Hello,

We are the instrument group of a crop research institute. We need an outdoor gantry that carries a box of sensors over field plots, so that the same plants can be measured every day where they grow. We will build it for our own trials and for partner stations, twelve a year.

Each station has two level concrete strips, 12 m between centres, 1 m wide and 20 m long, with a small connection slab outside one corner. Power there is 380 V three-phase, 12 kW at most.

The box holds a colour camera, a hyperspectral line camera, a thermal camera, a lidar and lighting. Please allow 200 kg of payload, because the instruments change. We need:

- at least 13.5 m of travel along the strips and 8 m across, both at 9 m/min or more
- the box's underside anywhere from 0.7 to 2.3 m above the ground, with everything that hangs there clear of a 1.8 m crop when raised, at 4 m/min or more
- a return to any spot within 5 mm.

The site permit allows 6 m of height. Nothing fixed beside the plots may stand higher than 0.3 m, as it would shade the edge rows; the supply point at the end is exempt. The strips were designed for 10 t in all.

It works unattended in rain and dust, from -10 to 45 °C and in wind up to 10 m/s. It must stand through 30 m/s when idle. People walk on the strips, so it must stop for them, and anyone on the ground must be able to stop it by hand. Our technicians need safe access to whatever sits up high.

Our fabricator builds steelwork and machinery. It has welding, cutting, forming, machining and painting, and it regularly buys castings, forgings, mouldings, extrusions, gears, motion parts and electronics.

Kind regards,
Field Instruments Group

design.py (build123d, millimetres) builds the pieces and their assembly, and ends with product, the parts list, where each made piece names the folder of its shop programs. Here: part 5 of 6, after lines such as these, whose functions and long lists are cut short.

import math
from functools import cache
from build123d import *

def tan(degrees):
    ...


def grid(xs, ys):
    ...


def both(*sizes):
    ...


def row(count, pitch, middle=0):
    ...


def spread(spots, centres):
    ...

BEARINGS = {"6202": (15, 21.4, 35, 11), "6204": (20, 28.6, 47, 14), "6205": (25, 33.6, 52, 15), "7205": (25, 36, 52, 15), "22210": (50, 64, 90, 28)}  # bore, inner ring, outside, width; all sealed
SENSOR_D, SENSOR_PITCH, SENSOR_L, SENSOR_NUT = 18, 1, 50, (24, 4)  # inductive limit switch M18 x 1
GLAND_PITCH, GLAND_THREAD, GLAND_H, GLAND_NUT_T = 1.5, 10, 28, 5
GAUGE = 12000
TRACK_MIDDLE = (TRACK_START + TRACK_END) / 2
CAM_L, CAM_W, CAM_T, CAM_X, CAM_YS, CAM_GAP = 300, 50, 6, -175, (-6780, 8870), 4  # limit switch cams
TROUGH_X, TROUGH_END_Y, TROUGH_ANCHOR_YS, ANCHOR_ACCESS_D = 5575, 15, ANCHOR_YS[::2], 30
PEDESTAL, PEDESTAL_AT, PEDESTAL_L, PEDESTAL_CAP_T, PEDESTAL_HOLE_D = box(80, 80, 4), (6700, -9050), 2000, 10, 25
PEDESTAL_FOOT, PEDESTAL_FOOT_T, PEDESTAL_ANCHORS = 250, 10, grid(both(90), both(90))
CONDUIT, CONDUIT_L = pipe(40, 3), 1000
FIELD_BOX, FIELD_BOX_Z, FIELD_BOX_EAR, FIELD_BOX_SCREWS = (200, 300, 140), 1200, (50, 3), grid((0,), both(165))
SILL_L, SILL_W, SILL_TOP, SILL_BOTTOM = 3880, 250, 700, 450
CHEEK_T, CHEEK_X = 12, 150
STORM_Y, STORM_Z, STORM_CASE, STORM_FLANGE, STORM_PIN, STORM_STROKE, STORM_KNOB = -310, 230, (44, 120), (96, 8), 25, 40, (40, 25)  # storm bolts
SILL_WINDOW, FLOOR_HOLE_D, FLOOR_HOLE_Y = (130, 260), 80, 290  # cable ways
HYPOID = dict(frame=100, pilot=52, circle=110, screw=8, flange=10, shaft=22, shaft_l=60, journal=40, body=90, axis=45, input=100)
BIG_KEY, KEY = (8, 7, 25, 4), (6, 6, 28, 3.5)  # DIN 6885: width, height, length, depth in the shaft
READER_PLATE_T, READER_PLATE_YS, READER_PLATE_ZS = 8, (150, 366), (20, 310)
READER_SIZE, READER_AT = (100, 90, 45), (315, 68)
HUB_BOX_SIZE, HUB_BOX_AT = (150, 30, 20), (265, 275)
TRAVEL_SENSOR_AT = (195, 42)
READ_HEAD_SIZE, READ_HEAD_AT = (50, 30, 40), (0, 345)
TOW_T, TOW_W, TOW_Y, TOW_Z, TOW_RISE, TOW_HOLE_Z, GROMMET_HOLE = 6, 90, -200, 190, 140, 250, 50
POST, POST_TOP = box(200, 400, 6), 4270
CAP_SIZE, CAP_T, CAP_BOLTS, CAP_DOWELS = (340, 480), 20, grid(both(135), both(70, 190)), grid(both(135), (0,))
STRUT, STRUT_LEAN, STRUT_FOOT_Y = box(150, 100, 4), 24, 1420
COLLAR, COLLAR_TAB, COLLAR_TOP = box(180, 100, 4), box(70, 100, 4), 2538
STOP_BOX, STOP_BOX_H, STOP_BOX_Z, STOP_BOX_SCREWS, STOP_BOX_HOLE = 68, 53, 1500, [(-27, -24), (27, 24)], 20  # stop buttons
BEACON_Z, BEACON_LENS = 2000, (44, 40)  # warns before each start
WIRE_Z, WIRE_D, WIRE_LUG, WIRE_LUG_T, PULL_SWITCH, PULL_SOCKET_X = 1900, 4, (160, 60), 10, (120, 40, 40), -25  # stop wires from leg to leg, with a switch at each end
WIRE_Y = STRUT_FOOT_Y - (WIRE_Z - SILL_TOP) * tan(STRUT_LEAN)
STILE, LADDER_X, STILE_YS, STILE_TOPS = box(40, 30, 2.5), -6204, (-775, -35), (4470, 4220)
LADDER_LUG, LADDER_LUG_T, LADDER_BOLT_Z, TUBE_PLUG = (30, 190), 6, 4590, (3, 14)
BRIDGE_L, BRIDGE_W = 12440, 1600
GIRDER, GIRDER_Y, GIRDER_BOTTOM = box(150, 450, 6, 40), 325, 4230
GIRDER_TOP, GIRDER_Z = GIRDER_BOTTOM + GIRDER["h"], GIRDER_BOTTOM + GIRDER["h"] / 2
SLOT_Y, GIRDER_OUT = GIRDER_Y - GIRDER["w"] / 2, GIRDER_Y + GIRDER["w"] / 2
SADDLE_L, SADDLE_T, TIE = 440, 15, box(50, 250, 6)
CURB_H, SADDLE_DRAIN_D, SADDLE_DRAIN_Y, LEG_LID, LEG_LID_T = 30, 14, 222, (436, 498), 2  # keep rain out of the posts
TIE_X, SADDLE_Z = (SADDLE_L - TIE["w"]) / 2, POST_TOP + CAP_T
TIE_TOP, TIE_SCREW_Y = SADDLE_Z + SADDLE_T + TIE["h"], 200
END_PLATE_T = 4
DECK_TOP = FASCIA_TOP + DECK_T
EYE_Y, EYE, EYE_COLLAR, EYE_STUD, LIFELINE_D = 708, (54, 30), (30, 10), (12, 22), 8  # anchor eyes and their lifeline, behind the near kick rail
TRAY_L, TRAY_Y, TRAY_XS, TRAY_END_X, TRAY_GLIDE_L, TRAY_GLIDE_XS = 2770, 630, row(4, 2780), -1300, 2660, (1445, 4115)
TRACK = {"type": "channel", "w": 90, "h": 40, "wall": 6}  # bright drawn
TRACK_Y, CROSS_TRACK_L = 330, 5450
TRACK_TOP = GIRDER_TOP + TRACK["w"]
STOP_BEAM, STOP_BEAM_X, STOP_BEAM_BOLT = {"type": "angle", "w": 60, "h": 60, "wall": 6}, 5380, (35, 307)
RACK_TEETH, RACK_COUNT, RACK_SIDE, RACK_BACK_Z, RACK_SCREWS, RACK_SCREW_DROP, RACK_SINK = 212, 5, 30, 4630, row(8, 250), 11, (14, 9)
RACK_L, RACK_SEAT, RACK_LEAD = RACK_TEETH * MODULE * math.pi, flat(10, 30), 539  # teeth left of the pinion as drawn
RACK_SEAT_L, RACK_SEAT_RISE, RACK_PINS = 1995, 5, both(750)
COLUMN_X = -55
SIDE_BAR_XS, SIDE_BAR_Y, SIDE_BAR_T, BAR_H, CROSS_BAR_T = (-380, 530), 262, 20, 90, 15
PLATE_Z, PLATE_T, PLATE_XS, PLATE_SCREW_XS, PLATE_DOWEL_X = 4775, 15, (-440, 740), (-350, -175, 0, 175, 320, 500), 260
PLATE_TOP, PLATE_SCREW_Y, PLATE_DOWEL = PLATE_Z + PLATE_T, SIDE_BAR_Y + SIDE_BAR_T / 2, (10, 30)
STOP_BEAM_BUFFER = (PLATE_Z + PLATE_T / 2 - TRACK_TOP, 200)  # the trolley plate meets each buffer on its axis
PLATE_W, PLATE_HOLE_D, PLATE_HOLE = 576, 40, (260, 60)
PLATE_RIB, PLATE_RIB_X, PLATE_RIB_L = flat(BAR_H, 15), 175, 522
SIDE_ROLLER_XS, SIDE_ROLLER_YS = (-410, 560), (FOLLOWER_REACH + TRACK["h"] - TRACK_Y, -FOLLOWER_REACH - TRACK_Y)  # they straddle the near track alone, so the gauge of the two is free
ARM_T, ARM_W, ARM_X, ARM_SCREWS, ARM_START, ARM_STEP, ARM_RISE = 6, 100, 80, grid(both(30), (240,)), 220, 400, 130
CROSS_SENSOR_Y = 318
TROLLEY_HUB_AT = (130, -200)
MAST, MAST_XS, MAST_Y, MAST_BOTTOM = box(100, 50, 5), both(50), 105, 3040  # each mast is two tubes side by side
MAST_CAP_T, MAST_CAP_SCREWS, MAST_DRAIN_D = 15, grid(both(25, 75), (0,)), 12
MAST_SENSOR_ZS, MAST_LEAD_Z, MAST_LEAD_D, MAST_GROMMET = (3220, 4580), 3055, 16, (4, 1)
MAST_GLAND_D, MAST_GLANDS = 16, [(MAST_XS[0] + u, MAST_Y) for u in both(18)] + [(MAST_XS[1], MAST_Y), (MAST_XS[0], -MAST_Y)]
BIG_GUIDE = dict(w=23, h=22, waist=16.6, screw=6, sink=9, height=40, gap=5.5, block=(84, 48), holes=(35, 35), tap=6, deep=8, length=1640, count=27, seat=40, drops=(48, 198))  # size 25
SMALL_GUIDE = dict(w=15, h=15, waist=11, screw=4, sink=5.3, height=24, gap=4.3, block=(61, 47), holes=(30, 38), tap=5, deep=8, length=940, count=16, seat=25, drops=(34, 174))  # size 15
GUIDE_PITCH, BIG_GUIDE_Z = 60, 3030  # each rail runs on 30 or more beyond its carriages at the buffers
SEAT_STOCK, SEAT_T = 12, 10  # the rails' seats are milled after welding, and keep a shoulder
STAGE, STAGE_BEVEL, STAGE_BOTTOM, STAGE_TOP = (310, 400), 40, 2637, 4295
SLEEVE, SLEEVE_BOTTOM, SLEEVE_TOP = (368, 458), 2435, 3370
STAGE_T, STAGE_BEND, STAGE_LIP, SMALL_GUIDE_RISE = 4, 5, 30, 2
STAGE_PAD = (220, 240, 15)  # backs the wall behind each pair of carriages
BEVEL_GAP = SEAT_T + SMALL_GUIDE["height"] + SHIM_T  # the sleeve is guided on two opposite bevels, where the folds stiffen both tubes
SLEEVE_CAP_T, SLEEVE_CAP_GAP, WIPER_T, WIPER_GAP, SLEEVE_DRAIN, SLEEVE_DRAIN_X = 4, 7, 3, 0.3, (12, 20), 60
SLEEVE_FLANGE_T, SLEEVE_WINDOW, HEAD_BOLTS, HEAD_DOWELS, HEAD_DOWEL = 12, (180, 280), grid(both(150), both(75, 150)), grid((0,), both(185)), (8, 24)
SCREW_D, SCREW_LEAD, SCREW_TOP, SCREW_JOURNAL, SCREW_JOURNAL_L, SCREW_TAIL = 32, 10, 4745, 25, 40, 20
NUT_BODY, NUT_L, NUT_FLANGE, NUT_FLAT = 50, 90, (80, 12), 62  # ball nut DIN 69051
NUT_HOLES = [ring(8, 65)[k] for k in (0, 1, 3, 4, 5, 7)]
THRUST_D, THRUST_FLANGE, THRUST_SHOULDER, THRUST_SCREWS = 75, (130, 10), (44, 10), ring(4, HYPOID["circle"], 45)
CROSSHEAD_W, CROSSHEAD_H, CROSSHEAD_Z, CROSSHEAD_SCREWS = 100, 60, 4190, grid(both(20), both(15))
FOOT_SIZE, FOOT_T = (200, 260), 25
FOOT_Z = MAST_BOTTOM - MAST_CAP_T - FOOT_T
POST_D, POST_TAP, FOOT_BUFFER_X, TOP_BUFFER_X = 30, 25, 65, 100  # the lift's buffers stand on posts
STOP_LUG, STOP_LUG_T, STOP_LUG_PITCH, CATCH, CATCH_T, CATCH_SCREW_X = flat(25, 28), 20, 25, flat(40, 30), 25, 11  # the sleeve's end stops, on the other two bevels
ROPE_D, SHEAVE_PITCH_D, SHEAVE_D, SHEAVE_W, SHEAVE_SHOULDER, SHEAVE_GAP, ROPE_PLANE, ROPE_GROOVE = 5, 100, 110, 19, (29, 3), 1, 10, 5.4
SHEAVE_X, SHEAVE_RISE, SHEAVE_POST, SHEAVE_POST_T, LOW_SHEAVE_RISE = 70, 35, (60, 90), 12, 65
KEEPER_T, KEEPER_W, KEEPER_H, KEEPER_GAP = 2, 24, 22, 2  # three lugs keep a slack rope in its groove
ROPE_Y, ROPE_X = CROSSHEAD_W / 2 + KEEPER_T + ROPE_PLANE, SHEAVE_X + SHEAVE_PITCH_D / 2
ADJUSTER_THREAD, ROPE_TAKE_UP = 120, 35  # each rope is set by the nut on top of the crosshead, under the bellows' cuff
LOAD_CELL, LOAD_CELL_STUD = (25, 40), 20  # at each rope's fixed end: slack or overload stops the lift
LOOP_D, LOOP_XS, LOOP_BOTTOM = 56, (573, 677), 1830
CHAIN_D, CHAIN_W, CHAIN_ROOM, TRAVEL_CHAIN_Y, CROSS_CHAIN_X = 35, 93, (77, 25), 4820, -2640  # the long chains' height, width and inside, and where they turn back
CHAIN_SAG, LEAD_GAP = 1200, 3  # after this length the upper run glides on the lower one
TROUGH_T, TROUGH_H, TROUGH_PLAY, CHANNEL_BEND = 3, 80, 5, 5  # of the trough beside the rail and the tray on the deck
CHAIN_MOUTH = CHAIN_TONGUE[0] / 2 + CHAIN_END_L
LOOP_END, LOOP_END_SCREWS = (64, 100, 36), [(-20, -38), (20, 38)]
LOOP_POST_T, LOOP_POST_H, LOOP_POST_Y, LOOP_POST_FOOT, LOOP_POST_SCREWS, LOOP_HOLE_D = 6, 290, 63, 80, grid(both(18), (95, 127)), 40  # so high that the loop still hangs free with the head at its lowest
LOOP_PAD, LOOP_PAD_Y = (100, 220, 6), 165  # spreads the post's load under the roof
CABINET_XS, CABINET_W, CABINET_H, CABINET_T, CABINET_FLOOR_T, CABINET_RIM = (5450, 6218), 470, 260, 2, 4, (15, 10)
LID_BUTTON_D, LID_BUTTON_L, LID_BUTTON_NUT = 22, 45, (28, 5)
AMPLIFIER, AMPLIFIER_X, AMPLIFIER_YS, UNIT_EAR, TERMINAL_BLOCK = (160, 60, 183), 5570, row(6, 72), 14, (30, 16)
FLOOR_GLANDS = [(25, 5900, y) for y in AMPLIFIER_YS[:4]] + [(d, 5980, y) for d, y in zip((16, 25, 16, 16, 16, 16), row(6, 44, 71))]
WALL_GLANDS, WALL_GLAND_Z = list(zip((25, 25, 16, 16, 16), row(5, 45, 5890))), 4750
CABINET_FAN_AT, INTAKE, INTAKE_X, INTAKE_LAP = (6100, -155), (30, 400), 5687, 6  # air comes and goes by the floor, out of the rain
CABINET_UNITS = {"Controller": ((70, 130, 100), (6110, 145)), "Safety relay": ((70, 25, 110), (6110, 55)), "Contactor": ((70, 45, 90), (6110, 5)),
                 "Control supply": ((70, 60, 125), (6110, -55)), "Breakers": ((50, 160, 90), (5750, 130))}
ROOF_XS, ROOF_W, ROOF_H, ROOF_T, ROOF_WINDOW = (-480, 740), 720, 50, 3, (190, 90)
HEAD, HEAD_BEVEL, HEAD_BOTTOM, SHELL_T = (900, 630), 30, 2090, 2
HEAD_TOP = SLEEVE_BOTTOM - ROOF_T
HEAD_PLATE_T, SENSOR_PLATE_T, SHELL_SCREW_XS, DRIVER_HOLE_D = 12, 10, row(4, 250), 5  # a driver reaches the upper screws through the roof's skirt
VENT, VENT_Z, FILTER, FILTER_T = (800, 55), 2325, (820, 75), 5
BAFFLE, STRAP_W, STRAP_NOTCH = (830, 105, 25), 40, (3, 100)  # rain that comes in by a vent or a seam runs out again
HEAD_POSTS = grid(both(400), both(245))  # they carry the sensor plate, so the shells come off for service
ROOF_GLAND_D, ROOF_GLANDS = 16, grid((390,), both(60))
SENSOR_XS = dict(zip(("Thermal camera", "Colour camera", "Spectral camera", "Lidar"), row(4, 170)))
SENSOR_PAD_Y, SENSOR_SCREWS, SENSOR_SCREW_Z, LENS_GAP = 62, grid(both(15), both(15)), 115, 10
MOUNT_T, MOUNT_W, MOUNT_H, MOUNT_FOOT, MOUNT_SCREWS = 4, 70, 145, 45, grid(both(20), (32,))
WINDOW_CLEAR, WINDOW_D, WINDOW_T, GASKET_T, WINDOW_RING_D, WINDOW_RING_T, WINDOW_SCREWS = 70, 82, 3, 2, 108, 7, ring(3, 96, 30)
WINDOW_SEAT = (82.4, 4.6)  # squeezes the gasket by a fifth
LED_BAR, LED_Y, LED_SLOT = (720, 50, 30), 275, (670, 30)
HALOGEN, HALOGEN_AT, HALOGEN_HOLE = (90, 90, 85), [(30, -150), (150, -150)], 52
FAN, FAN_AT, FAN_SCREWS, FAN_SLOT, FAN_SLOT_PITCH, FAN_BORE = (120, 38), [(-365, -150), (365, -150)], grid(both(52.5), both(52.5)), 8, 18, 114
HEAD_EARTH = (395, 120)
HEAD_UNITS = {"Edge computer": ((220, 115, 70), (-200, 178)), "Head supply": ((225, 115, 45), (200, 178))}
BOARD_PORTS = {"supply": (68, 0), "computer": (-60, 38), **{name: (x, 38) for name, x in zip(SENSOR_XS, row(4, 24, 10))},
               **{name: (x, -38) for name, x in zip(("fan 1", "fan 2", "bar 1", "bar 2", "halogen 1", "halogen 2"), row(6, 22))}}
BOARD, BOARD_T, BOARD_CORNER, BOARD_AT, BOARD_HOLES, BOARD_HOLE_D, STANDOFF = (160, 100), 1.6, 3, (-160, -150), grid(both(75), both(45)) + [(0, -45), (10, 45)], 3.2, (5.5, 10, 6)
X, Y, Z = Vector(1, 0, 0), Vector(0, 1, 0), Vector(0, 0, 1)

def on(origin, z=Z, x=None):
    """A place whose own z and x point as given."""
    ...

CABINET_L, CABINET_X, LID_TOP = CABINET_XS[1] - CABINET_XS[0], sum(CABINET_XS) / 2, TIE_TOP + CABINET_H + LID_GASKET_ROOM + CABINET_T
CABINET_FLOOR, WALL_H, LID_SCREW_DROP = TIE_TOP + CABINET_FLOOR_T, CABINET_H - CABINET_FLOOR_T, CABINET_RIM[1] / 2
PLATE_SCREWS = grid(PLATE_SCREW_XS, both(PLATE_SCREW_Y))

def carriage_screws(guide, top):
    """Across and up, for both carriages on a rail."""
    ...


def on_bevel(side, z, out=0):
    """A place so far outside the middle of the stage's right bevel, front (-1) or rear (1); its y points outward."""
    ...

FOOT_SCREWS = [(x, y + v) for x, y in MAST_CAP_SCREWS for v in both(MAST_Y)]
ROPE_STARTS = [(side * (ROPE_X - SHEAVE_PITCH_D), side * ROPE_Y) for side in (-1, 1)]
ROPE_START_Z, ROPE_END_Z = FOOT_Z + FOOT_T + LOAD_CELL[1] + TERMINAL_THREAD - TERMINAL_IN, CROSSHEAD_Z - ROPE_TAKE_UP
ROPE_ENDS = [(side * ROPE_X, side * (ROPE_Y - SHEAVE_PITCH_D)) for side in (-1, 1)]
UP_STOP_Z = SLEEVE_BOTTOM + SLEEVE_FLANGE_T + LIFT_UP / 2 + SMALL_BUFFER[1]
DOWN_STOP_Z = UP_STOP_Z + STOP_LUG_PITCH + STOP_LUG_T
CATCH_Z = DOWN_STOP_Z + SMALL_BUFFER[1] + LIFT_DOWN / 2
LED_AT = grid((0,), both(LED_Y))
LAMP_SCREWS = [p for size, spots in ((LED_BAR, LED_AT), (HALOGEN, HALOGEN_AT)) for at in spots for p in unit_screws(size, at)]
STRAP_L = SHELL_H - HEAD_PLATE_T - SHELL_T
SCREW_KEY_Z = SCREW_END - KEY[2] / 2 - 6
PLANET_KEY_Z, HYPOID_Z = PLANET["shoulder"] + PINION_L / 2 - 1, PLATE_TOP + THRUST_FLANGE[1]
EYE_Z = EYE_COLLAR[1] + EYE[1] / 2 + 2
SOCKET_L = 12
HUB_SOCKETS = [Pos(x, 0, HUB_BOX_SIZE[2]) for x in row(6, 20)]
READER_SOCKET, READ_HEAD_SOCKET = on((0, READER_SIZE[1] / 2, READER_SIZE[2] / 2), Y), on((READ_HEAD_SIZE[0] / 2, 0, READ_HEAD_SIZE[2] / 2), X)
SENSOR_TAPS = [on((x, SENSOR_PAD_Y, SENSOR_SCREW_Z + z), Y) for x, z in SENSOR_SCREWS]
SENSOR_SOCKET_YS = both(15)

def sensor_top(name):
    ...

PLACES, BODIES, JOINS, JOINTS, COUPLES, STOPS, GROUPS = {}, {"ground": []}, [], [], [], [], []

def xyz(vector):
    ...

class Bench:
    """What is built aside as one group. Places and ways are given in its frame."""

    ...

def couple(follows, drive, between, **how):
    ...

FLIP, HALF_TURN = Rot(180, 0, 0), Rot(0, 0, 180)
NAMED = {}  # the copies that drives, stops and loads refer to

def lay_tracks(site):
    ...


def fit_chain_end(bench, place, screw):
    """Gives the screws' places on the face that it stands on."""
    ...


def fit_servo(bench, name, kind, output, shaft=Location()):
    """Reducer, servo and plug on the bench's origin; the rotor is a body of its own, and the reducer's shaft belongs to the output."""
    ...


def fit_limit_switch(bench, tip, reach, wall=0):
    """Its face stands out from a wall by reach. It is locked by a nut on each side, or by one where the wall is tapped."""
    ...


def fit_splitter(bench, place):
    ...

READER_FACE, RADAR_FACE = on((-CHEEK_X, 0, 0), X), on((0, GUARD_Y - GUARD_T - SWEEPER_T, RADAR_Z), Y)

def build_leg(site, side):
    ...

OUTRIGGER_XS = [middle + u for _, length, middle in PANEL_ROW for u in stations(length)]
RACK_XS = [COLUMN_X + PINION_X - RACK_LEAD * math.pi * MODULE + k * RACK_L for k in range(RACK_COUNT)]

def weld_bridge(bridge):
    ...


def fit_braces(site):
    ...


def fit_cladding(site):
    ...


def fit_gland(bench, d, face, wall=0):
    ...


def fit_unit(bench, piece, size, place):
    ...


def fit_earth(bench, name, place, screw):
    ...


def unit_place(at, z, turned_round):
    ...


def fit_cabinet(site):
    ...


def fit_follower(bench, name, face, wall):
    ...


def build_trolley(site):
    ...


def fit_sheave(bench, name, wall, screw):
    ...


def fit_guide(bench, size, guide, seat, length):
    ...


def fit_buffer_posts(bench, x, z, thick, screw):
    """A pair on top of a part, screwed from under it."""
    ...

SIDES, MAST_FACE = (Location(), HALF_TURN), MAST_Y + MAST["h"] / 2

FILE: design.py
def build_masts(column):
    NAMED["plate"] = top = column.put("Trolley plate", Pos(0, 0, PLATE_Z))
    seat = Pos(0, MAST_FACE, BIG_GUIDE_Z)
    for turn in SIDES:
        half, tubes = column.at(turn), []
        for x in MAST_XS:
            tubes.append(half.put("Mast", Pos(x, MAST_Y, MAST_BOTTOM), -Z, weld=[top, *tubes]))
        half.put("Mast cap", Pos(0, MAST_Y, MAST_BOTTOM - MAST_CAP_T), -Z, weld=tubes)
        half.put("Mast seat", seat, Y, weld=tubes)
        half.put("Mast grommet", on((MAST_XS[1], MAST_Y - MAST["h"] / 2, MAST_LEAD_Z), Y), -Y, 15, snap=tubes[1:])
        half.put("Plate rib", on((PLATE_RIB_X, -PLATE_RIB_L / 2, PLATE_Z - BAR_H / 2), Y, Z), -Z, weld=[top])
    for turn in SIDES:
        fit_guide(column.at(turn), 25, BIG_GUIDE, seat, 20)
        for drop in BIG_GUIDE["drops"]:
            column.at(turn).put("Carriage 25", Pos(0, MAST_FACE + SEAT_T, STAGE_TOP - drop), -Z, 1350, "stage")
    column.put("Plate grommet", Pos(*PLATE_HOLE, PLATE_TOP) * FLIP, Z, 25, snap=[top])
    for x, y in MAST_GLANDS:
        fit_gland(column, MAST_GLAND_D, Pos(x, y, PLATE_TOP))
    for z in MAST_SENSOR_ZS:
        fit_limit_switch(column, on((MAST_XS[0], CROSSHEAD_W / 2 + CAM_GAP, z), Y), MAST_Y - MAST["h"] / 2 - CROSSHEAD_W / 2 - CAM_GAP)
    for x, y in grid(SIDE_ROLLER_XS, SIDE_ROLLER_YS):
        fit_follower(column, f"side roller {x} {y:.0f}", on((x, y, PLATE_Z), -Z, Y), PLATE_T)


def build_lift_drive(column):
    housing, width = column.put("Thrust housing", Pos(0, 0, PLATE_TOP)), BEARINGS["7205"][3]
    for k in (0, 1):
        column.bearing("7205", Pos(0, 0, SCREW_TOP + k * width), "lift screw", None, housing, 80)
    column.fit("Bore circlip 52", [Pos(0, 0, SCREW_TOP + 2 * width)], 40)

    lifter = column.aside("screw and crosshead", body="stage")
    NAMED["crosshead"] = lifter.put("Crosshead", Pos(0, 0, CROSSHEAD_Z))
    screw, nut = lifter.copy("Ball screw", Pos(0, 0, SCREW_TOP), "lift screw"), lifter.copy("Ball nut", Pos(0, 0, CROSSHEAD_Z))
    lifter.step([screw, nut], -Z, 800)
    lifter.screws("Screw", 8, 25, [on((x, y, CROSSHEAD_Z - NUT_FLANGE[1]), -Z) for x, y in NUT_HOLES])
    lifter.fit("Nut M8", [on((x, y, CROSSHEAD_Z), -Z) for x, y in ROPE_ENDS])
    lifter.fit("Rope adjuster", [on((x, y, ROPE_END_Z), -Z) for x, y in ROPE_ENDS], ADJUSTER_THREAD + 10)
    lifter.fit("Nut M8", [Pos(x, y, CROSSHEAD_Z + CROSSHEAD_H) for x, y in ROPE_ENDS], 40)
    NAMED["top buffer"] = fit_buffer_posts(lifter, TOP_BUFFER_X, CROSSHEAD_Z, CROSSHEAD_H, 80)
    for k, turn in enumerate(SIDES):
        fit_sheave(lifter.at(turn), f"upper sheave {k + 1}", on((SHEAVE_X, CROSSHEAD_W / 2, CROSSHEAD_Z + SHEAVE_RISE), Y), 35)
    column.mount(lifter, -Z, 1900)
    column.fit("Lock nut", [Pos(0, 0, SCREW_TOP + 2 * width)], 90, "lift screw")
    column.hinge("lift screw", Pos(0, 0, SCREW_TOP))
    couple("lift screw", "lift", [screw, nut], ratio=-360 / SCREW_LEAD, unit=True)

    # The reducer's hollow shaft is keyed straight onto the screw, so the servo's brake holds the head through gears alone.
    column.fit("Key 6x6", [on((HYPOID["shaft"] / 2 - KEY[3], 0, SCREW_TOP + SCREW_KEY_Z), X, Z)], 15, "lift screw")
    drive = column.aside("lift drive", Pos(0, 0, HYPOID_Z))
    fit_servo(drive, "lift", "Lift", "lift screw")
    column.mount(drive, Z, 100)
    column.screws("Screw", 8, 35, [Pos(x, y, HYPOID_Z + HYPOID["flange"]) for x, y in THRUST_SCREWS])

    foot, foot_top = column.aside("foot"), FOOT_Z + FOOT_T
    base = foot.put("Mast foot", Pos(0, 0, FOOT_Z))
    NAMED["foot buffer"] = fit_buffer_posts(foot, FOOT_BUFFER_X, FOOT_Z, FOOT_T, 45)
    foot.fit("Load cell", [Pos(x, y, foot_top) for x, y in ROPE_STARTS])
    foot.fit("Nut M8", [Pos(x, y, foot_top + LOAD_CELL[1]) for x, y in ROPE_STARTS])
    foot.fit("Rope terminal", [Pos(x, y, ROPE_START_Z) for x, y in ROPE_STARTS], 40)
    column.mount(foot, -Z, 250)
    column.screws("Screw", 10, 40, [on((x, y, FOOT_Z), -Z) for x, y in FOOT_SCREWS])
    column.bearing("6205", on((0, 0, foot_top), -Z), "lift screw", None, base)
    column.fit("Shaft circlip 25", [on((0, 0, foot_top - BEARINGS["6205"][3]), -Z)], body="lift screw")


def fit_stage(column):
    stage, halves, seat = column.aside("stage tube", body="stage"), [], on_bevel(1, STAGE_BOTTOM + SMALL_GUIDE_RISE)
    for turn in SIDES:
        halves.append(stage.at(turn).put("Stage half", Pos(0, 0, STAGE_BOTTOM), X, 400, weld=list(halves)))
    for turn, tube in zip(SIDES, halves):
        half = stage.at(turn)
        half.put("Stage pad", on((0, STAGE_T - STAGE[1] / 2, STAGE_TOP - STAGE_PAD[1] / 2), Y, -X), Z, 260, weld=halves)
        half.put("Stage seat", seat, seat.y_axis.direction, weld=[tube])
        for z in (UP_STOP_Z, UP_STOP_Z + STOP_LUG_PITCH):
            lug = on_bevel(-1, z, STOP_LUG["h"] / 2)
            half.put("Stop lug", lug, lug.y_axis.direction, weld=[tube])
    for turn in SIDES:
        fit_guide(stage.at(turn), 15, SMALL_GUIDE, seat, 16)
        NAMED["up buffer"], NAMED["down buffer"] = stage.at(turn).fit("Sleeve buffer", [on_bevel(-1, UP_STOP_Z, BEVEL_GAP / 2) * FLIP, on_bevel(-1, DOWN_STOP_Z, BEVEL_GAP / 2)])
    column.mount(stage, -Z, 1400)
    for turn in SIDES:
        half = column.at(turn, "stage")
        for drop in BIG_GUIDE["drops"][::-1]:
            half.put("Stage shim", on((0, STAGE_T + STAGE_PAD[2] - STAGE[1] / 2, STAGE_TOP - drop), Y), Z, 260)
        half.screws("Button screw", 6, 25, [on((u, -STAGE[1] / 2, z), -Y) for u, z in carriage_screws(BIG_GUIDE, STAGE_TOP)])
        half.screws("Button screw", 8, 20, [on((STAGE[0] / 2, y, CROSSHEAD_Z + CROSSHEAD_H / 2 + z), X) for y, z in CROSSHEAD_SCREWS])
    column.put("Bellows", Pos(0, 0, STAGE_TOP), "wound", glue=[NAMED["plate"], *halves])


def build_column(trolley):
    column = trolley.aside("column")
    build_masts(column)
    build_lift_drive(column)
    fit_stage(column)
    for x in LOOP_XS:
        column.put("Loop end", Pos(x, 0, PLATE_Z - LOOP_END[2]), -Z)
        column.screws("Screw", 6, 50, [on((x + u, v, PLATE_Z - LOOP_END[2]), -Z) for u, v in LOOP_END_SCREWS])
    trolley.mount(column, Z, 2300)
    trolley.screws("Screw", 10, 30, [Pos(x, y, PLATE_TOP) for x, y in PLATE_SCREWS])
    fit_splitter(trolley, Pos(*TROLLEY_HUB_AT, PLATE_TOP))
    arm = trolley.aside("chain arm", Pos(ARM_X, 0, PLATE_TOP))
    arm.put("Chain arm", Location())
    drop = PLATE_TOP - TRACK_TOP - CAM_T - CAM_GAP
    fit_limit_switch(arm, Pos(0, CROSS_SENSOR_Y, -drop), drop, ARM_T)
    fit_chain_end(arm, Pos(CHAIN_MOUTH - ARM_W / 2, TRAY_Y, ARM_RISE) * HALF_TURN, 12)
    trolley.mount(arm, Z, 100)
    trolley.screws("Screw", 6, 16, [Pos(ARM_X + x, y, PLATE_TOP + ARM_T) for x, y in ARM_SCREWS])


LOW_SHEAVE = on((ROPE_X + ROPE_PLANE + KEEPER_T, ROPE_Y - SHEAVE_PITCH_D / 2, SLEEVE_BOTTOM + SLEEVE_FLANGE_T + LOW_SHEAVE_RISE), -X, -Y)


def fit_sleeve(head):
    for turn in SIDES:
        for drop in SMALL_GUIDE["drops"]:
            head.at(turn).put("Carriage 15", on_bevel(1, SLEEVE_TOP - drop, SEAT_T), -Z, 800)
    bench = head.aside("sleeve")
    base = NAMED["sleeve flange"] = bench.put("Sleeve flange", Pos(0, 0, SLEEVE_BOTTOM))
    for turn in SIDES:
        bench.at(turn).put("Sheave post", LOW_SHEAVE * Pos(0, SHEAVE_POST[1] / 2 - LOW_SHEAVE_RISE, -SHEAVE_POST_T), weld=[base])
    halves = []
    for turn in SIDES:
        halves.append(bench.at(turn).put("Sleeve half", Pos(0, 0, SLEEVE_BOTTOM), X, 450, weld=[base, *halves]))
    cap = bench.put("Sleeve cap", Pos(0, 0, SLEEVE_TOP), weld=halves)
    for k, turn in enumerate(SIDES):
        fit_sheave(bench.at(turn), f"lower sheave {k + 1}", LOW_SHEAVE, 30)
    for x, y in HEAD_DOWELS:
        bench.put("Dowel 8", Pos(x, y, SLEEVE_BOTTOM - HEAD_DOWEL[1] / 2), -Z, press=[base])
    head.mount(bench, -Z, 800)
    for turn in SIDES:
        half, (front, rear) = head.at(turn), (on_bevel(side, 0, BEVEL_GAP) for side in (-1, 1))
        for drop in SMALL_GUIDE["drops"][::-1]:
            half.put("Sleeve shim", rear * on((0, 0, SLEEVE_TOP - drop), -Y), Z, 260)
        half.screws("Button screw", 5, 10, [rear * on((u, STAGE_T, z), Y) for u, z in carriage_screws(SMALL_GUIDE, SLEEVE_TOP)])
        NAMED["catch"] = half.put("Sleeve catch", front * Pos(0, -CATCH["h"] / 2, CATCH_Z), Z, 220)
        half.screws("Button screw", 8, 20, [front * on((u, STAGE_T, CATCH_Z + CATCH_T / 2), Y) for u in both(CATCH_SCREW_X)])
    for turn in SIDES:
        head.at(turn).put("Wiper", Pos(0, 0, SLEEVE_TOP + SLEEVE_CAP_T), rear.y_axis.direction, 300, glue=[cap])


TRAY_TOP = HEAD_BOTTOM + SENSOR_PLATE_T


def build_head(head):
    case, plate_z = head.aside("head case"), HEAD_TOP - HEAD_PLATE_T
    case.put("Head plate", Pos(0, 0, plate_z))
    case.put("Head roof", on((sum(ROOF_XS) / 2, 0, SLEEVE_BOTTOM), -Z))
    case.fit("Head post", [on((x, y, plate_z), -Z) for x, y in HEAD_POSTS])
    case.screws("Button screw", 8, 30, [Pos(x, y, SLEEVE_BOTTOM) for x, y in HEAD_POSTS])
    for x, y in ROOF_GLANDS:
        fit_gland(case, ROOF_GLAND_D, Pos(x, y, SLEEVE_BOTTOM))
    post = case.at(Pos(LOOP_XS[1], 0, SLEEVE_BOTTOM))
    post.put("Loop post", Location())
    post.put("Loop pad", Pos(0, LOOP_PAD_Y, -ROOF_T - LOOP_PAD[2]), -Z)
    post.screws("Screw", 6, 16, [Pos(x, y, LOOP_POST_T) for x, y in LOOP_POST_SCREWS])
    post.put("Loop end", Pos(0, 0, LOOP_POST_H + LOOP_POST_T))
    post.put("Loop end", Pos(0, 0, LOOP_POST_H - LOOP_END[2]), -Y, 150)
    post.screws("Screw", 6, 90, [Pos(x, y, LOOP_POST_H + LOOP_POST_T + LOOP_END[2]) for x, y in LOOP_END_SCREWS])
    post.fit("Nut M6", [on((x, y, LOOP_POST_H - LOOP_END[2]), -Z) for x, y in LOOP_END_SCREWS])
    head.mount(case, -Z, 400)
    head.screws("Screw", 10, 25, [on((x, y, plate_z), -Z) for x, y in HEAD_BOLTS])

    tray = head.aside("sensor tray", Pos(0, 0, TRAY_TOP))
    tray.put("Sensor plate", Pos(0, 0, -SENSOR_PLATE_T))
    for name, x in SENSOR_XS.items():
        bay = tray.at(Pos(x, 0, 0))
        bay.put("Window gasket", Location())
        bay.put("Thermal window" if name == "Thermal camera" else "Window", Pos(0, 0, WINDOW_SEAT[1] - WINDOW_T))
        bay.put("Window ring", Location())
        bay.screws("Screw", 4, 16, [Pos(u, v, WINDOW_RING_T) for u, v in WINDOW_SCREWS])
        bay.put("Sensor mount", Pos(0, SENSOR_PAD_Y, 0))
        bay.screws("Screw", 5, 12, [Pos(u, SENSOR_PAD_Y + v, MOUNT_T) for u, v in MOUNT_SCREWS])
        bay.put(name, Location(), Z, 200)
        bay.screws("Screw", 4, 12, [Pos(0, MOUNT_T, 0) * tap for tap in SENSOR_TAPS])
    tray.fit("LED bar", [Pos(*at) for at in LED_AT], 60)
    tray.fit("Halogen lamp", [Pos(*at) for at in HALOGEN_AT], 100)
    tray.screws("Button screw", 6, 20, [on((x, y, -SENSOR_PLATE_T), -Z) for x, y in LAMP_SCREWS])
    tray.fit("Fan", [Pos(*at) for at in FAN_AT], 60)
    tray.screws("Screw", 4, 45, [Pos(x, y, FAN[1]) for x, y in spread(FAN_SCREWS, FAN_AT)])
    for piece, (size, at) in HEAD_UNITS.items():
        fit_unit(tray, piece, size, unit_place(at, 0, at[0] < 0))
    fit_earth(tray, "head", Pos(*HEAD_EARTH) * Rot(0, 0, 90), 10)
    posts = spread(BOARD_HOLES, [BOARD_AT])
    tray.fit("Standoff", [Pos(x, y) for x, y in posts])
    tray.put("Trigger board", Pos(*BOARD_AT, STANDOFF[1]))
    tray.screws("Screw", 3, 6, [Pos(x, y, STANDOFF[1] + BOARD_T) for x, y in posts])
    head.mount(tray, -Z, 350)
    head.screws("Button screw", 8, 30, [on((x, y, HEAD_BOTTOM), -Z) for x, y in HEAD_POSTS])
    for k, turn in enumerate(SIDES):
        half, wall, sill = head.at(turn), SHELL_T - HEAD[1] / 2, VENT_Z - VENT[1] / 2
        cover = half.aside(f"head cover {k + 1}")
        shell = cover.put("Head shell", Pos(0, 0, HEAD_BOTTOM))
        cover.put("Vent baffle", on((0, wall + BAFFLE[2], sill - SHELL_T), -Y), Y, weld=[shell])
        cover.put("Seam strap", on((HEAD[0] / 2 - SHELL_T, 0, HEAD_BOTTOM + STRAP_L / 2), -X), -X, weld=[shell])
        cover.put("Filter mat", on((0, wall, sill + FILTER[1] / 2), Y), [Y * 5, Z * 150], glue=[shell])
        half.mount(cover, [-Y * (BAFFLE[2] + SHELL_T), -Z * 360])
        half.screws("Button screw", 5, 10, [on((x, -HEAD[1] / 2, z), -Y) for x, z in grid(SHELL_SCREW_XS, (HEAD_BOTTOM + SENSOR_PLATE_T / 2, plate_z + HEAD_PLATE_T / 2))])


def erect():
    site = Bench("site")
    lay_tracks(site)
    for side in (-1, 1):
        build_leg(site, side)
    bridge = site.aside("bridge")
    weld_bridge(bridge)
    for x in RACK_XS:
        start = Pos(x, RACK_SEAT["w"] - SLOT_Y, RACK_BACK_Z)
        bridge.put("Rack", start, Y)
        bridge.fit("Screw M8x30", [start * on((RACK_L / 2 + u, RACK_SIDE - RACK_SINK[1], -RACK_SCREW_DROP), Y) for u in RACK_SCREWS], 2 * RACK_SIDE)
        for u in RACK_PINS:
            bridge.put("Dowel 10", start * on((RACK_L / 2 + u, -RACK_SEAT["w"], -RACK_SCREW_DROP), Y), Y, 2 * RACK_SIDE, press=[NAMED["rack seat", x]])
    site.mount(bridge)
    site.screws("Bolt", 20, 40, [Pos(x, y, SADDLE_Z + SADDLE_T) for x, y in spread(CAP_BOLTS, grid(both(GAUGE / 2), (0,)))], washer=True)
    site.screws("Bolt", 8, 20, [on((-BRIDGE_L / 2 - END_PLATE_T - LADDER_LUG_T, STILE_YS[0], LADDER_BOLT_Z), -X)])
    site.fit("Nut M8", [on((-BRIDGE_L / 2, STILE_YS[0], LADDER_BOLT_Z), X)])
    site.put("Leg lid", Pos(-GAUGE / 2, 0, TIE_TOP), Z, 300)
    site.screws("Screw", 6, 10, [Pos(x - GAUGE / 2, y, TIE_TOP + LEG_LID_T) for x, y in grid(both(TIE_X), both(TIE_SCREW_Y))])
    fit_braces(site)
    trolley = build_trolley(site)
    for end in (-1, 1):
        half = site.at(Rot(0, 0, 90 - 90 * end))
        half.put("Stop beam", on((STOP_BEAM_X, TRACK_Y, TRACK_TOP), -Y))
        bolts = [Pos(STOP_BEAM_X + STOP_BEAM_BOLT[0], y, TRACK_TOP + STOP_BEAM["wall"]) for y in both(STOP_BEAM_BOLT[1])]
        half.screws("Bolt", 10, 25, bolts)
        half.fit("Nut M10", [bolt * Pos(0, 0, -STOP_BEAM["wall"] - TRACK["wall"]) * FLIP for bolt in bolts], 20)
        buffers = [on((STOP_BEAM_X, y, TRACK_TOP + STOP_BEAM_BUFFER[0]), -X) for y in both(STOP_BEAM_BUFFER[1])]
        NAMED["cross buffer", end], _ = half.fit("Buffer", buffers)
    fit_cladding(site)
    fit_cabinet(site)
    build_column(trolley)
    head = trolley.at(Location(), "head")
    fit_sleeve(head)
    build_head(head)
    return site.steps


def copies(piece, shape):
    return [place * shape for place in PLACES[piece]]


# ---- Cables

MOTOR_LEAD, SMALL_MOTOR_LEAD, SUPPLY_LEAD, POWER_LEAD, BUS_LEAD, THIN_LEAD, BEND = 14, 12, 16, 9, 7, 5, 3.3  # diameters, and a bend's radius in diameters
BLACK, ORANGE, BLUE, GREY, YELLOW = "black rubber", "#d9661f rubber", "#2f5fa8 rubber", "grey rubber", "#d8b820 rubber"
EARTH_LEAD, GREEN_YELLOW = 4, "green and yellow plastic"
CABLES = []


def cable(d, finish, *course, radius=None):
    """A cable along straight runs with rounded corners. A name in the course gives the body that the points after it move with."""
    spots = []
    for item in course:
        if isinstance(item, str):
            body = item
        else:
            spots.append((body, Vector(item)))
    runs = [b - a for (_, a), (_, b) in zip(spots, spots[1:])]
    through = [(*spots[0], runs[0])]
    for (body, corner), before, after in zip(spots[1:], runs, runs[1:]):
        reach = min((radius or BEND * d) * tan(before.get_angle(after) / 2), (corner - through[-1][1]).length, after.length * (1 if after is runs[-1] else 0.5))
        through += [(body, corner - before.normalized() * reach, before), (body, corner + after.normalized() * reach, after)]
    through.append((*spots[-1], runs[-1]))
    kept = through[:1] + [b for a, b in zip(through, through[1:]) if (b[1] - a[1]).length > 1]
    CABLES.append({"d": d, "finish": finish, "through": [[body, xyz(point), xyz(way.normalized())] for body, point, way in kept]})


def side_by_side(*sizes):
    """Where leads of these diameters lie across an energy chain."""
    width = sum(sizes) + LEAD_GAP * (len(sizes) - 1)
    return [sum(sizes[:k]) + LEAD_GAP * k + (d - width) / 2 for k, d in enumerate(sizes)]


def chain_strands(middle):
    return row(3, (CHAIN_W - CHAIN_D) / 2, middle)


def out_of(place, length):
    """A socket's mouth, and a point straight out from it."""
    return [place.position, (place * Pos(0, 0, length)).position]


def terminal(size, at, floor, toward, offset=0):
    """A wire's place on the face of a boxed unit's terminal block, which looks along x."""
    return Vector(at[0] + toward * size[0] / 2, at[1] + offset, floor + size[2] + TERMINAL_BLOCK[1] / 2)


def terminal_top(size, at, floor, toward, offset=0):
    return terminal(size, at, floor, toward, offset) + Vector(-toward * TERMINAL_BLOCK[0] / 2, 0, TERMINAL_BLOCK[1] / 2)


SILL_RUN_Z = 560


def in_cabinet(name, offset=0, top=False):
    size, at = CABINET_UNITS[name] if name in CABINET_UNITS else (AMPLIFIER, (AMPLIFIER_X, AMPLIFIER_YS[name]))
    return (terminal_top if top else terminal)(size, at, CABINET_FLOOR, -1 if name in CABINET_UNITS else 1, offset)


def up_to_cabinet(side, spot, gland, end, lane=(0, 0)):
    """From the foot of a post to a terminal: up the post, from the left one on through the far girder, and in by a floor gland."""
    x, y, (_, gx, gy) = side * GAUGE / 2 + spot[0], spot[1], FLOOR_GLANDS[gland]
    if side > 0:
        way = [(x, y, SADDLE_Z + 3 * SADDLE_T), (gx, gy, TIE_TOP - 2 * GLAND_H)]
    else:
        u, z, low = GAUGE / 2 + lane[0], GIRDER_Z + lane[1], GIRDER_BOTTOM + 40 + lane[1]
        way = [(x, y, z), (-u, SLOT_Y - 60, z), (-u, GIRDER_Y + lane[0], z), (300 - u, GIRDER_Y + lane[0], z), (900 - u, GIRDER_Y + lane[0], low), (u - 900, GIRDER_Y + lane[0], low),
               (u - 300, GIRDER_Y + lane[0], z), (u, GIRDER_Y + lane[0], z), (u, SLOT_Y - 25, z), (gx, gy, z)]
    return way + [(gx, gy, end.Z), ((gx + end.X) / 2, end.Y, end.Z), end] if abs(gy - end.Y) > 1 else way + [(gx, gy, end.Z), end]


def wire_leg(side):
    x, first = side * GAUGE / 2, 1 - side
    for k, (end, y) in enumerate((("near", -100), ("far", 60 if side < 0 else -50))):
        plug = NAMED["plug", f"{'left' if side < 0 else 'right'} {end}"].position
        cable(MOTOR_LEAD, ORANGE, "gantry", plug, (plug.X, y, plug.Z), *up_to_cabinet(side, (plug.X - x, y), first + k, in_cabinet(first + k), (8 - 16 * k, -7)))
    cable(THIN_LEAD, YELLOW, "gantry", (x, POST["h"] / 2, STOP_BOX_Z), (x, 110, STOP_BOX_Z), *up_to_cabinet(side, (0, 110), 6 + (side < 0), in_cabinet("Safety relay", -5 * side), (-6, 10)))
    back = Pos(x, 0, 0) * READER_FACE * Pos(0, 0, READER_PLATE_T)
    ports = [out_of(back * Pos(*HUB_BOX_AT) * socket * Pos(0, 0, SOCKET_L), 35) for socket in HUB_SOCKETS]
    trunk = ports[3][0]
    cable(BUS_LEAD, BLUE, "gantry", trunk, (x, trunk.Y, trunk.Z), (x, trunk.Y, SILL_RUN_Z), (x + 20, 85, SILL_RUN_Z),
          *up_to_cabinet(side, (20, 85), 8 + (side < 0), in_cabinet("Controller", 30 - 25 * side), (6, 10)))
    reader = out_of(back * Pos(*READER_AT) * READER_SOCKET * Pos(0, 0, SOCKET_L), 40)
    cable(THIN_LEAD, BLACK, "gantry", *reader, ports[4][1] - Z * 60, *ports[4][::-1])
    if side > 0:
        switch = Vector(x + CAM_X + CAM_GAP + SENSOR_L, *TRAVEL_SENSOR_AT)
        cable(THIN_LEAD, BLACK, "gantry", switch, (ports[1][1].X, switch.Y, switch.Z), *ports[1][::-1])
    head = out_of(Pos(x, 0, 0) * READER_FACE * Pos(*READ_HEAD_AT) * READ_HEAD_SOCKET * Pos(0, 0, SOCKET_L), 120)
    cable(THIN_LEAD, BLACK, "gantry", *head, (ports[0][1].X, ports[0][1].Y, head[1].Z), *ports[0][::-1])
    bolt, over = Vector(x + side * (CHEEK_X + CHEEK_T - SOCKET_L), STORM_Y, STORM_Z), SILL_BOTTOM - 25
    inward = bolt.X - side * 35
    cable(THIN_LEAD, BLACK, "gantry", bolt, (inward, bolt.Y, bolt.Z), (inward, bolt.Y, over), (ports[2][1].X, ports[2][1].Y, over), *ports[2][::-1])
    lamp = ports[5][0]
    cable(THIN_LEAD, BLACK, "gantry", (x, POST["h"] / 2, BEACON_Z), (x, 150, BEACON_Z), (x - 20, 100, STOP_BOX_Z), (x - 20, 100, SILL_RUN_Z + 20), (x - 12, lamp.Y, SILL_RUN_Z + 20),
          (x - 12, lamp.Y, lamp.Z), lamp)
    for end in (-1, 1):
        socket, back = out_of(Pos(x, 0, 0) * Rot(0, 0, 90 - 90 * end) * RADAR_FACE * FLIP * Pos(0, 0, SOCKET_L), 25)
        lane, low = x + 40 * end, SILL_BOTTOM + 20
        cable(THIN_LEAD, YELLOW, "gantry", socket, back, (lane, back.Y, low), (lane, 110, low), (lane, 110, SILL_TOP + 100), (x + 6 * end, 130, STOP_BOX_Z), (x + 6 * end, POST["h"] / 2, STOP_BOX_Z))


def wire_stops():
    """The stop wires from leg to leg, and each switch's lead by strut, collar and post to the stop box."""
    middle, face = (STRUT["h"] + WIRE_LUG[0]) / 2, WIRE_Y - WIRE_LUG_T / 2 - PULL_SWITCH[2]
    eye, under, high = GAUGE / 2 - middle - PULL_SWITCH[0] / 2 - SOCKET_L, WIRE_Y - 95, COLLAR_TOP - COLLAR["w"] - 23
    for end in (-1, 1):
        y = end * (face + PULL_SWITCH[2] / 2)
        cable(WIRE_D, "red plastic", "gantry", (-eye, y, WIRE_Z), (eye, y, WIRE_Z))
        for side in (-1, 1):
            at = lambda inward, v, z: (side * (GAUGE / 2 - inward), end * v, z)
            lane, front, z = 55 if end > 0 else 110, end * (POST["h"] / 2 + 10), STOP_BOX_Z + 15 * end
            past_post = [] if end > 0 else [at(lane, POST["h"] / 2 + 30, high)]  # the stop box is on the post's far face
            cable(THIN_LEAD, YELLOW, "gantry", at(middle + PULL_SOCKET_X, face - SOCKET_L, WIRE_Z), at(middle + PULL_SOCKET_X, under, WIRE_Z), at(30, under, WIRE_Z),
                  at(30, under - (high - WIRE_Z) * tan(STRUT_LEAN), high), *past_post, at(lane, front, high), at(lane, front, z), at(STOP_BOX / 2, front, z))


def wire_supply():
    low, high = TROUGH_T + CHAIN_D / 2, TOW_Z + TOW_T + CHAIN_D / 2
    fixed, towed, glide = TRACK_MIDDLE + TROUGH_END_Y + CHAIN_MOUTH, TOW_Y + TOW_W / 2, low + CHAIN_D
    for x in chain_strands(TROUGH_X):
        cable(CHAIN_D, BLACK, "ground", (x, fixed, low), (x, TRAVEL_CHAIN_Y, low), "gantry", (x, TRAVEL_CHAIN_Y, high), (x, TRAVEL_CHAIN_Y - CHAIN_SAG / 4, high),
              (x, TRAVEL_CHAIN_Y - CHAIN_SAG, glide), (x, towed + CHAIN_SAG, glide), (x, towed + CHAIN_SAG / 4, high), (x, towed, high))
    (px, py), face, duct = PEDESTAL_AT, PEDESTAL_AT[0] + PEDESTAL["w"] / 2, PEDESTAL_FOOT_T + CONDUIT["d"] / 2
    leads = ((SUPPLY_LEAD, BLACK, 4, 5, in_cabinet("Contactor")), (BUS_LEAD, YELLOW, -8, 4, in_cabinet("Safety relay")))
    for (d, finish, v, gland, end), u in zip(leads, side_by_side(SUPPLY_LEAD, BUS_LEAD)):
        lane, x, turn = TROUGH_X + u, GAUGE / 2, TOW_Y - 130 + u
        cable(d, finish, "ground", (face, py - v, FIELD_BOX_Z), (px - 20, py - v, FIELD_BOX_Z), (px + 20, py - v, duct), (lane + 100, py - v, duct), (lane, py - v, low), (lane, fixed, low))
        cable(d, finish, "gantry", (lane, towed, high), (lane, turn, high), (TROUGH_X + 120 - u, turn, high), (TROUGH_X + 120 - u, TOW_Y - u, TOW_HOLE_Z), (x - 90, TOW_Y - u, TOW_HOLE_Z),
              (x + u, -FLOOR_HOLE_Y, TOW_HOLE_Z + 60), (x + u, -FLOOR_HOLE_Y, SILL_RUN_Z), (x + u, -30, SILL_RUN_Z), *up_to_cabinet(1, (u, -30), gland, end))
    for start, corner, side in (((face, py, STOP_BOX_Z), (px + 10, py, STOP_BOX_Z), 1), ((px, py, PEDESTAL_FOOT_T + PEDESTAL_L), (px, py, STOP_BOX_Z + 100), -1)):
        cable(THIN_LEAD, BLACK, "ground", start, corner, (px + 5, py + 7 * side, FIELD_BOX_Z + 7), (face, py + 7 * side, FIELD_BOX_Z + 7))


def arch(d, finish, body, start, end, z):
    """From one upright terminal over to another."""
    cable(d, finish, body, start, (start.X, start.Y, z), (end.X, end.Y, z), end)


def earth(name, body, source):
    """From a unit's PE terminal to the lug on the metal round it."""
    lug, back = out_of(NAMED["earth", name], 25)
    z = source.Z + 45
    cable(EARTH_LEAD, GREEN_YELLOW, body, source, (source.X, source.Y, z), (back.X, back.Y, z), back, lug)

def wire_cabinet():
    roof, top = TIE_TOP + CABINET_H - 36, lambda name, offset=0: in_cabinet(name, offset, True)
    arch(POWER_LEAD, BLACK, "gantry", top("Contactor", -12), top(0, -10), roof)
    arch(POWER_LEAD, BLACK, "gantry", top("Contactor", 4), top("Breakers", -30), roof - 35)
    arch(THIN_LEAD, BLACK, "gantry", top("Breakers", -60), top("Control supply", 15), roof - 50)
    arch(THIN_LEAD, GREY, "gantry", top("Control supply"), top("Controller", -45), roof - 20)
    arch(THIN_LEAD, GREY, "gantry", top("Controller", -30), top("Safety relay", 5), roof - 60)
    arch(THIN_LEAD, YELLOW, "gantry", top("Safety relay", -5), top("Contactor", 12), roof - 60)
    arch(THIN_LEAD, BLUE, "gantry", top("Controller", -15), top(5, 22), roof)
    for k in range(len(AMPLIFIER_YS) - 1):
        arch(POWER_LEAD, BLACK, "gantry", top(k, 10), top(k + 1, -10), roof + 8)
        arch(THIN_LEAD, BLUE, "gantry", top(k, 22), top(k + 1, -22), roof - 8)
    arch(THIN_LEAD, YELLOW, "gantry", top("Safety relay", -8), top(0, -22), roof - 6)
    arch(THIN_LEAD, GREY, "gantry", top("Control supply", -12), top(0), roof + 8)
    arch(THIN_LEAD, BLACK, "gantry", top("Control supply", -22), Vector(CABINET_FAN_AT[0] - 35, CABINET_FAN_AT[1] + FAN[0] / 2 - 5, CABINET_FLOOR + FAN[1]), roof - 50)
    earth("cabinet", "gantry", top("Contactor", -18))
    relay = top("Safety relay")
    cable(THIN_LEAD, YELLOW, "gantry", (CABINET_X, 0, LID_TOP - LID_BUTTON_L), (CABINET_X, 0, roof - 45), (relay.X, relay.Y, roof - 45), relay)


def wire_bridge():
    low, high = DECK_TOP + TROUGH_T + CHAIN_D / 2, PLATE_TOP + ARM_RISE + CHAIN_D / 2
    fixed, towed, glide = TRAY_XS[2] + TRAY_END_X - CHAIN_MOUTH, COLUMN_X + ARM_X - ARM_W / 2, low + CHAIN_D
    for y in chain_strands(TRAY_Y):
        cable(CHAIN_D, BLACK, "gantry", (fixed, y, low), (CROSS_CHAIN_X, y, low), "trolley", (CROSS_CHAIN_X, y, high), (CROSS_CHAIN_X + CHAIN_SAG / 4, y, high),
              (CROSS_CHAIN_X + CHAIN_SAG, y, glide), (towed - CHAIN_SAG, y, glide), (towed - CHAIN_SAG / 4, y, high), (towed, y, high))
    bundle = [(SMALL_MOTOR_LEAD, ORANGE, in_cabinet(5)), (SMALL_MOTOR_LEAD, ORANGE, in_cabinet(4)), (POWER_LEAD, BLACK, in_cabinet("Breakers", 40, True)),
              (BUS_LEAD, BLUE, in_cabinet("Controller", 10, True)), (BUS_LEAD, BLUE, in_cabinet("Controller", 30, True))]
    starts = []
    for k, ((d, finish, end), u, (_, x)) in enumerate(zip(bundle, side_by_side(*[lead[0] for lead in bundle]), WALL_GLANDS)):
        lane, z = TRAY_Y + u, WALL_GLAND_Z
        inner = [(x, end.Y, z)] + ([(end.X, end.Y, z)] if k > 1 else [])
        cable(d, finish, "gantry", end, *inner[::-1], (x, lane, z), (fixed, lane, low))
        starts.append([(towed, lane, high), (towed + 150 + 18 * k, lane, high)])
    at, over = lambda x, y, z: Vector(COLUMN_X + x, y, z), PLATE_TOP + 70
    plug, clear = NAMED["plug", "lift"].position, ARM_STEP - 200
    cable(SMALL_MOTOR_LEAD, ORANGE, "trolley", *starts[0], (starts[0][1][0], clear, over), (plug.X - 60, clear, plug.Z), plug - X * 60, plug)
    plug, (x, y) = NAMED["plug", "cross"].position, PLATE_HOLE
    cable(SMALL_MOTOR_LEAD, ORANGE, "trolley", *starts[1], at(x, y + 150, over), at(x, y, over), at(x, y, plug.Z), at(x, plug.Y + 70, plug.Z), plug + Y * 70, plug)
    for start, (d, finish, _), x in zip(starts[2:], bundle[2:], LOOP_XS):
        cable(d, finish, "trolley", *start, at(x, 120, over), at(x, 0, over), at(x, 0, PLATE_Z))
    ports = [at(*TROLLEY_HUB_AT, PLATE_TOP) + socket.position + Z * SOCKET_L for socket in HUB_SOCKETS]
    cable(BUS_LEAD, BLUE, "trolley", *starts[4], (ports[5].X, ports[5].Y + 100, over + 20), (ports[5].X, ports[5].Y, over + 20), ports[5])
    arch(THIN_LEAD, BLACK, "trolley", at(ARM_X, CROSS_SENSOR_Y, TRACK_TOP + CAM_T + CAM_GAP + SENSOR_L), ports[4], over + 35)
    ways = [[at(MAST_XS[0], CROSSHEAD_W / 2 + CAM_GAP + SENSOR_L, z), at(MAST_XS[0], MAST_Y + 16, z), at(*gland, z + 120)] for z, gland in zip(MAST_SENSOR_ZS, MAST_GLANDS)]
    ways += [[at(x + math.copysign(LOAD_CELL[0] / 2, x), y, MAST_LEAD_Z), at(u, y, MAST_LEAD_Z), at(u, v, MAST_LEAD_Z)] for (x, y), (u, v) in zip(ROPE_STARTS[::-1], MAST_GLANDS[2:])]
    for way, gland, port in zip(ways, MAST_GLANDS, (ports[1], ports[2], ports[3], ports[0])):
        aside = [at(HYPOID["frame"] - 20, gland[1], over)] if gland[1] > 0 else []
        cable(THIN_LEAD, BLACK, "trolley", *way, at(*gland, over), *aside, (port.X, port.Y, over), port)
    z = DECK_TOP + EYE_Z
    cable(LIFELINE_D, "stainless steel", "gantry", (min(OUTRIGGER_XS), -EYE_Y, z), (max(OUTRIGGER_XS), -EYE_Y, z))


def wire_column():
    at, r = lambda x, y, z: Vector(COLUMN_X + x, y, z), SHEAVE_PITCH_D / 2
    top, bottom = CROSSHEAD_Z + SHEAVE_RISE + r, LOW_SHEAVE.position.Z - r
    for (x0, y0), (x1, y1) in zip(ROPE_STARTS, ROPE_ENDS):
        cable(ROPE_D, "stainless steel", "trolley", at(x0, y0, ROPE_START_Z + 4), "stage", at(x0, y0, top), at(x1, y0, top), "head", at(x1, y0, bottom), at(x1, y1, bottom),
              "stage", at(x1, y1, ROPE_END_Z - 4), radius=r)
    post, (down, up) = SLEEVE_BOTTOM + LOOP_POST_H, LOOP_XS
    cable(LOOP_D, BLACK, "trolley", at(down, 0, PLATE_Z), "stage", at(down, 0, LOOP_BOTTOM), at(up, 0, LOOP_BOTTOM), "head", at(up, 0, post))
    cable(LOOP_D, BLACK, "trolley", at(up, 0, PLATE_Z), "head", at(up, 0, post + LOOP_POST_T))


def wire_head():
    at, roof = lambda x, y, z: Vector(COLUMN_X + x, y, z), HEAD_TOP - HEAD_PLATE_T - 25
    unit = lambda name, offset: X * COLUMN_X + terminal_top(*HEAD_UNITS[name], TRAY_TOP, math.copysign(1, HEAD_UNITS[name][1][0]), offset)
    port = lambda name: at(*BOARD_AT, TRAY_TOP + STANDOFF[1] + BOARD_T) + Vector(BOARD_PORTS[name])
    post, over = SLEEVE_BOTTOM + LOOP_POST_H, SLEEVE_BOTTOM + GLAND_H + 35
    for k, (d, finish, z, end) in enumerate(((POWER_LEAD, BLACK, post - LOOP_END[2] / 2, unit("Head supply", 40)), (BUS_LEAD, BLACK, post + LOOP_POST_T + LOOP_END[2] / 2, unit("Edge computer", 45)))):
        (x, y), side = ROOF_GLANDS[k], -LOOP_END[1] / 2 - 35 - 12 * k
        cable(d, finish, "head", at(LOOP_XS[1], -LOOP_D / 2, z), at(LOOP_XS[1], side, z), at(LOOP_XS[1], side, over), at(x + 80, side, over), at(x, y, over), at(x, y, roof - 20), (end.X, end.Y, roof - 20), end)
    earth("head", "head", unit("Head supply", -20))
    arch(BUS_LEAD, GREY, "head", unit("Head supply", -40), port("supply"), roof)
    arch(THIN_LEAD, GREY, "head", unit("Head supply", 0), unit("Edge computer", 30), TRAY_TOP + 130)
    arch(THIN_LEAD, GREY, "head", unit("Edge computer", -45), port("computer"), roof)
    for k, (name, x) in enumerate(SENSOR_XS.items()):
        power, data = (at(x, y, TRAY_TOP + sensor_top(name) + SOCKET_L) for y in SENSOR_SOCKET_YS)
        arch(THIN_LEAD, BLACK, "head", port(name), power, roof - 6 - 6 * k)
        arch(THIN_LEAD, BLUE, "head", unit("Edge computer", 15 * k - 30), data, roof - 6 - 6 * k)
    for k in (0, 1):
        arch(THIN_LEAD, BLACK, "head", port(f"bar {k + 1}"), at(*LED_AT[k], TRAY_TOP + LED_BAR[2] + SOCKET_L), roof + 8)
        arch(THIN_LEAD, BLACK, "head", port(f"halogen {k + 1}"), at(*HALOGEN_AT[k], TRAY_TOP + HALOGEN[2] + SOCKET_L), TRAY_TOP + 140 + 10 * k)
        arch(THIN_LEAD, BLACK, "head", port(f"fan {k + 1}"), at(FAN_AT[k][0] + (FAN[0] / 2 - 5) * (1 - 2 * k), FAN_AT[k][1] - 35, TRAY_TOP + FAN[1]), TRAY_TOP + 170)


def wire():
    for side in (-1, 1):
        wire_leg(side)
    for section in (wire_stops, wire_supply, wire_cabinet, wire_bridge, wire_column, wire_head):
        section()
    return CABLES


# ---- Materials, finishes and what is bought

S235, S355, C45, AL_SHEET, AL_PLATE = "mild steel S235", "structural steel S355", "steel C45", "aluminium 5052-H32", "aluminium 6061-T6"
WHITE, TRACK_BLUE, DARK = "#e6ebe4 paint", "#7d8fae paint", "#3c4044 paint"
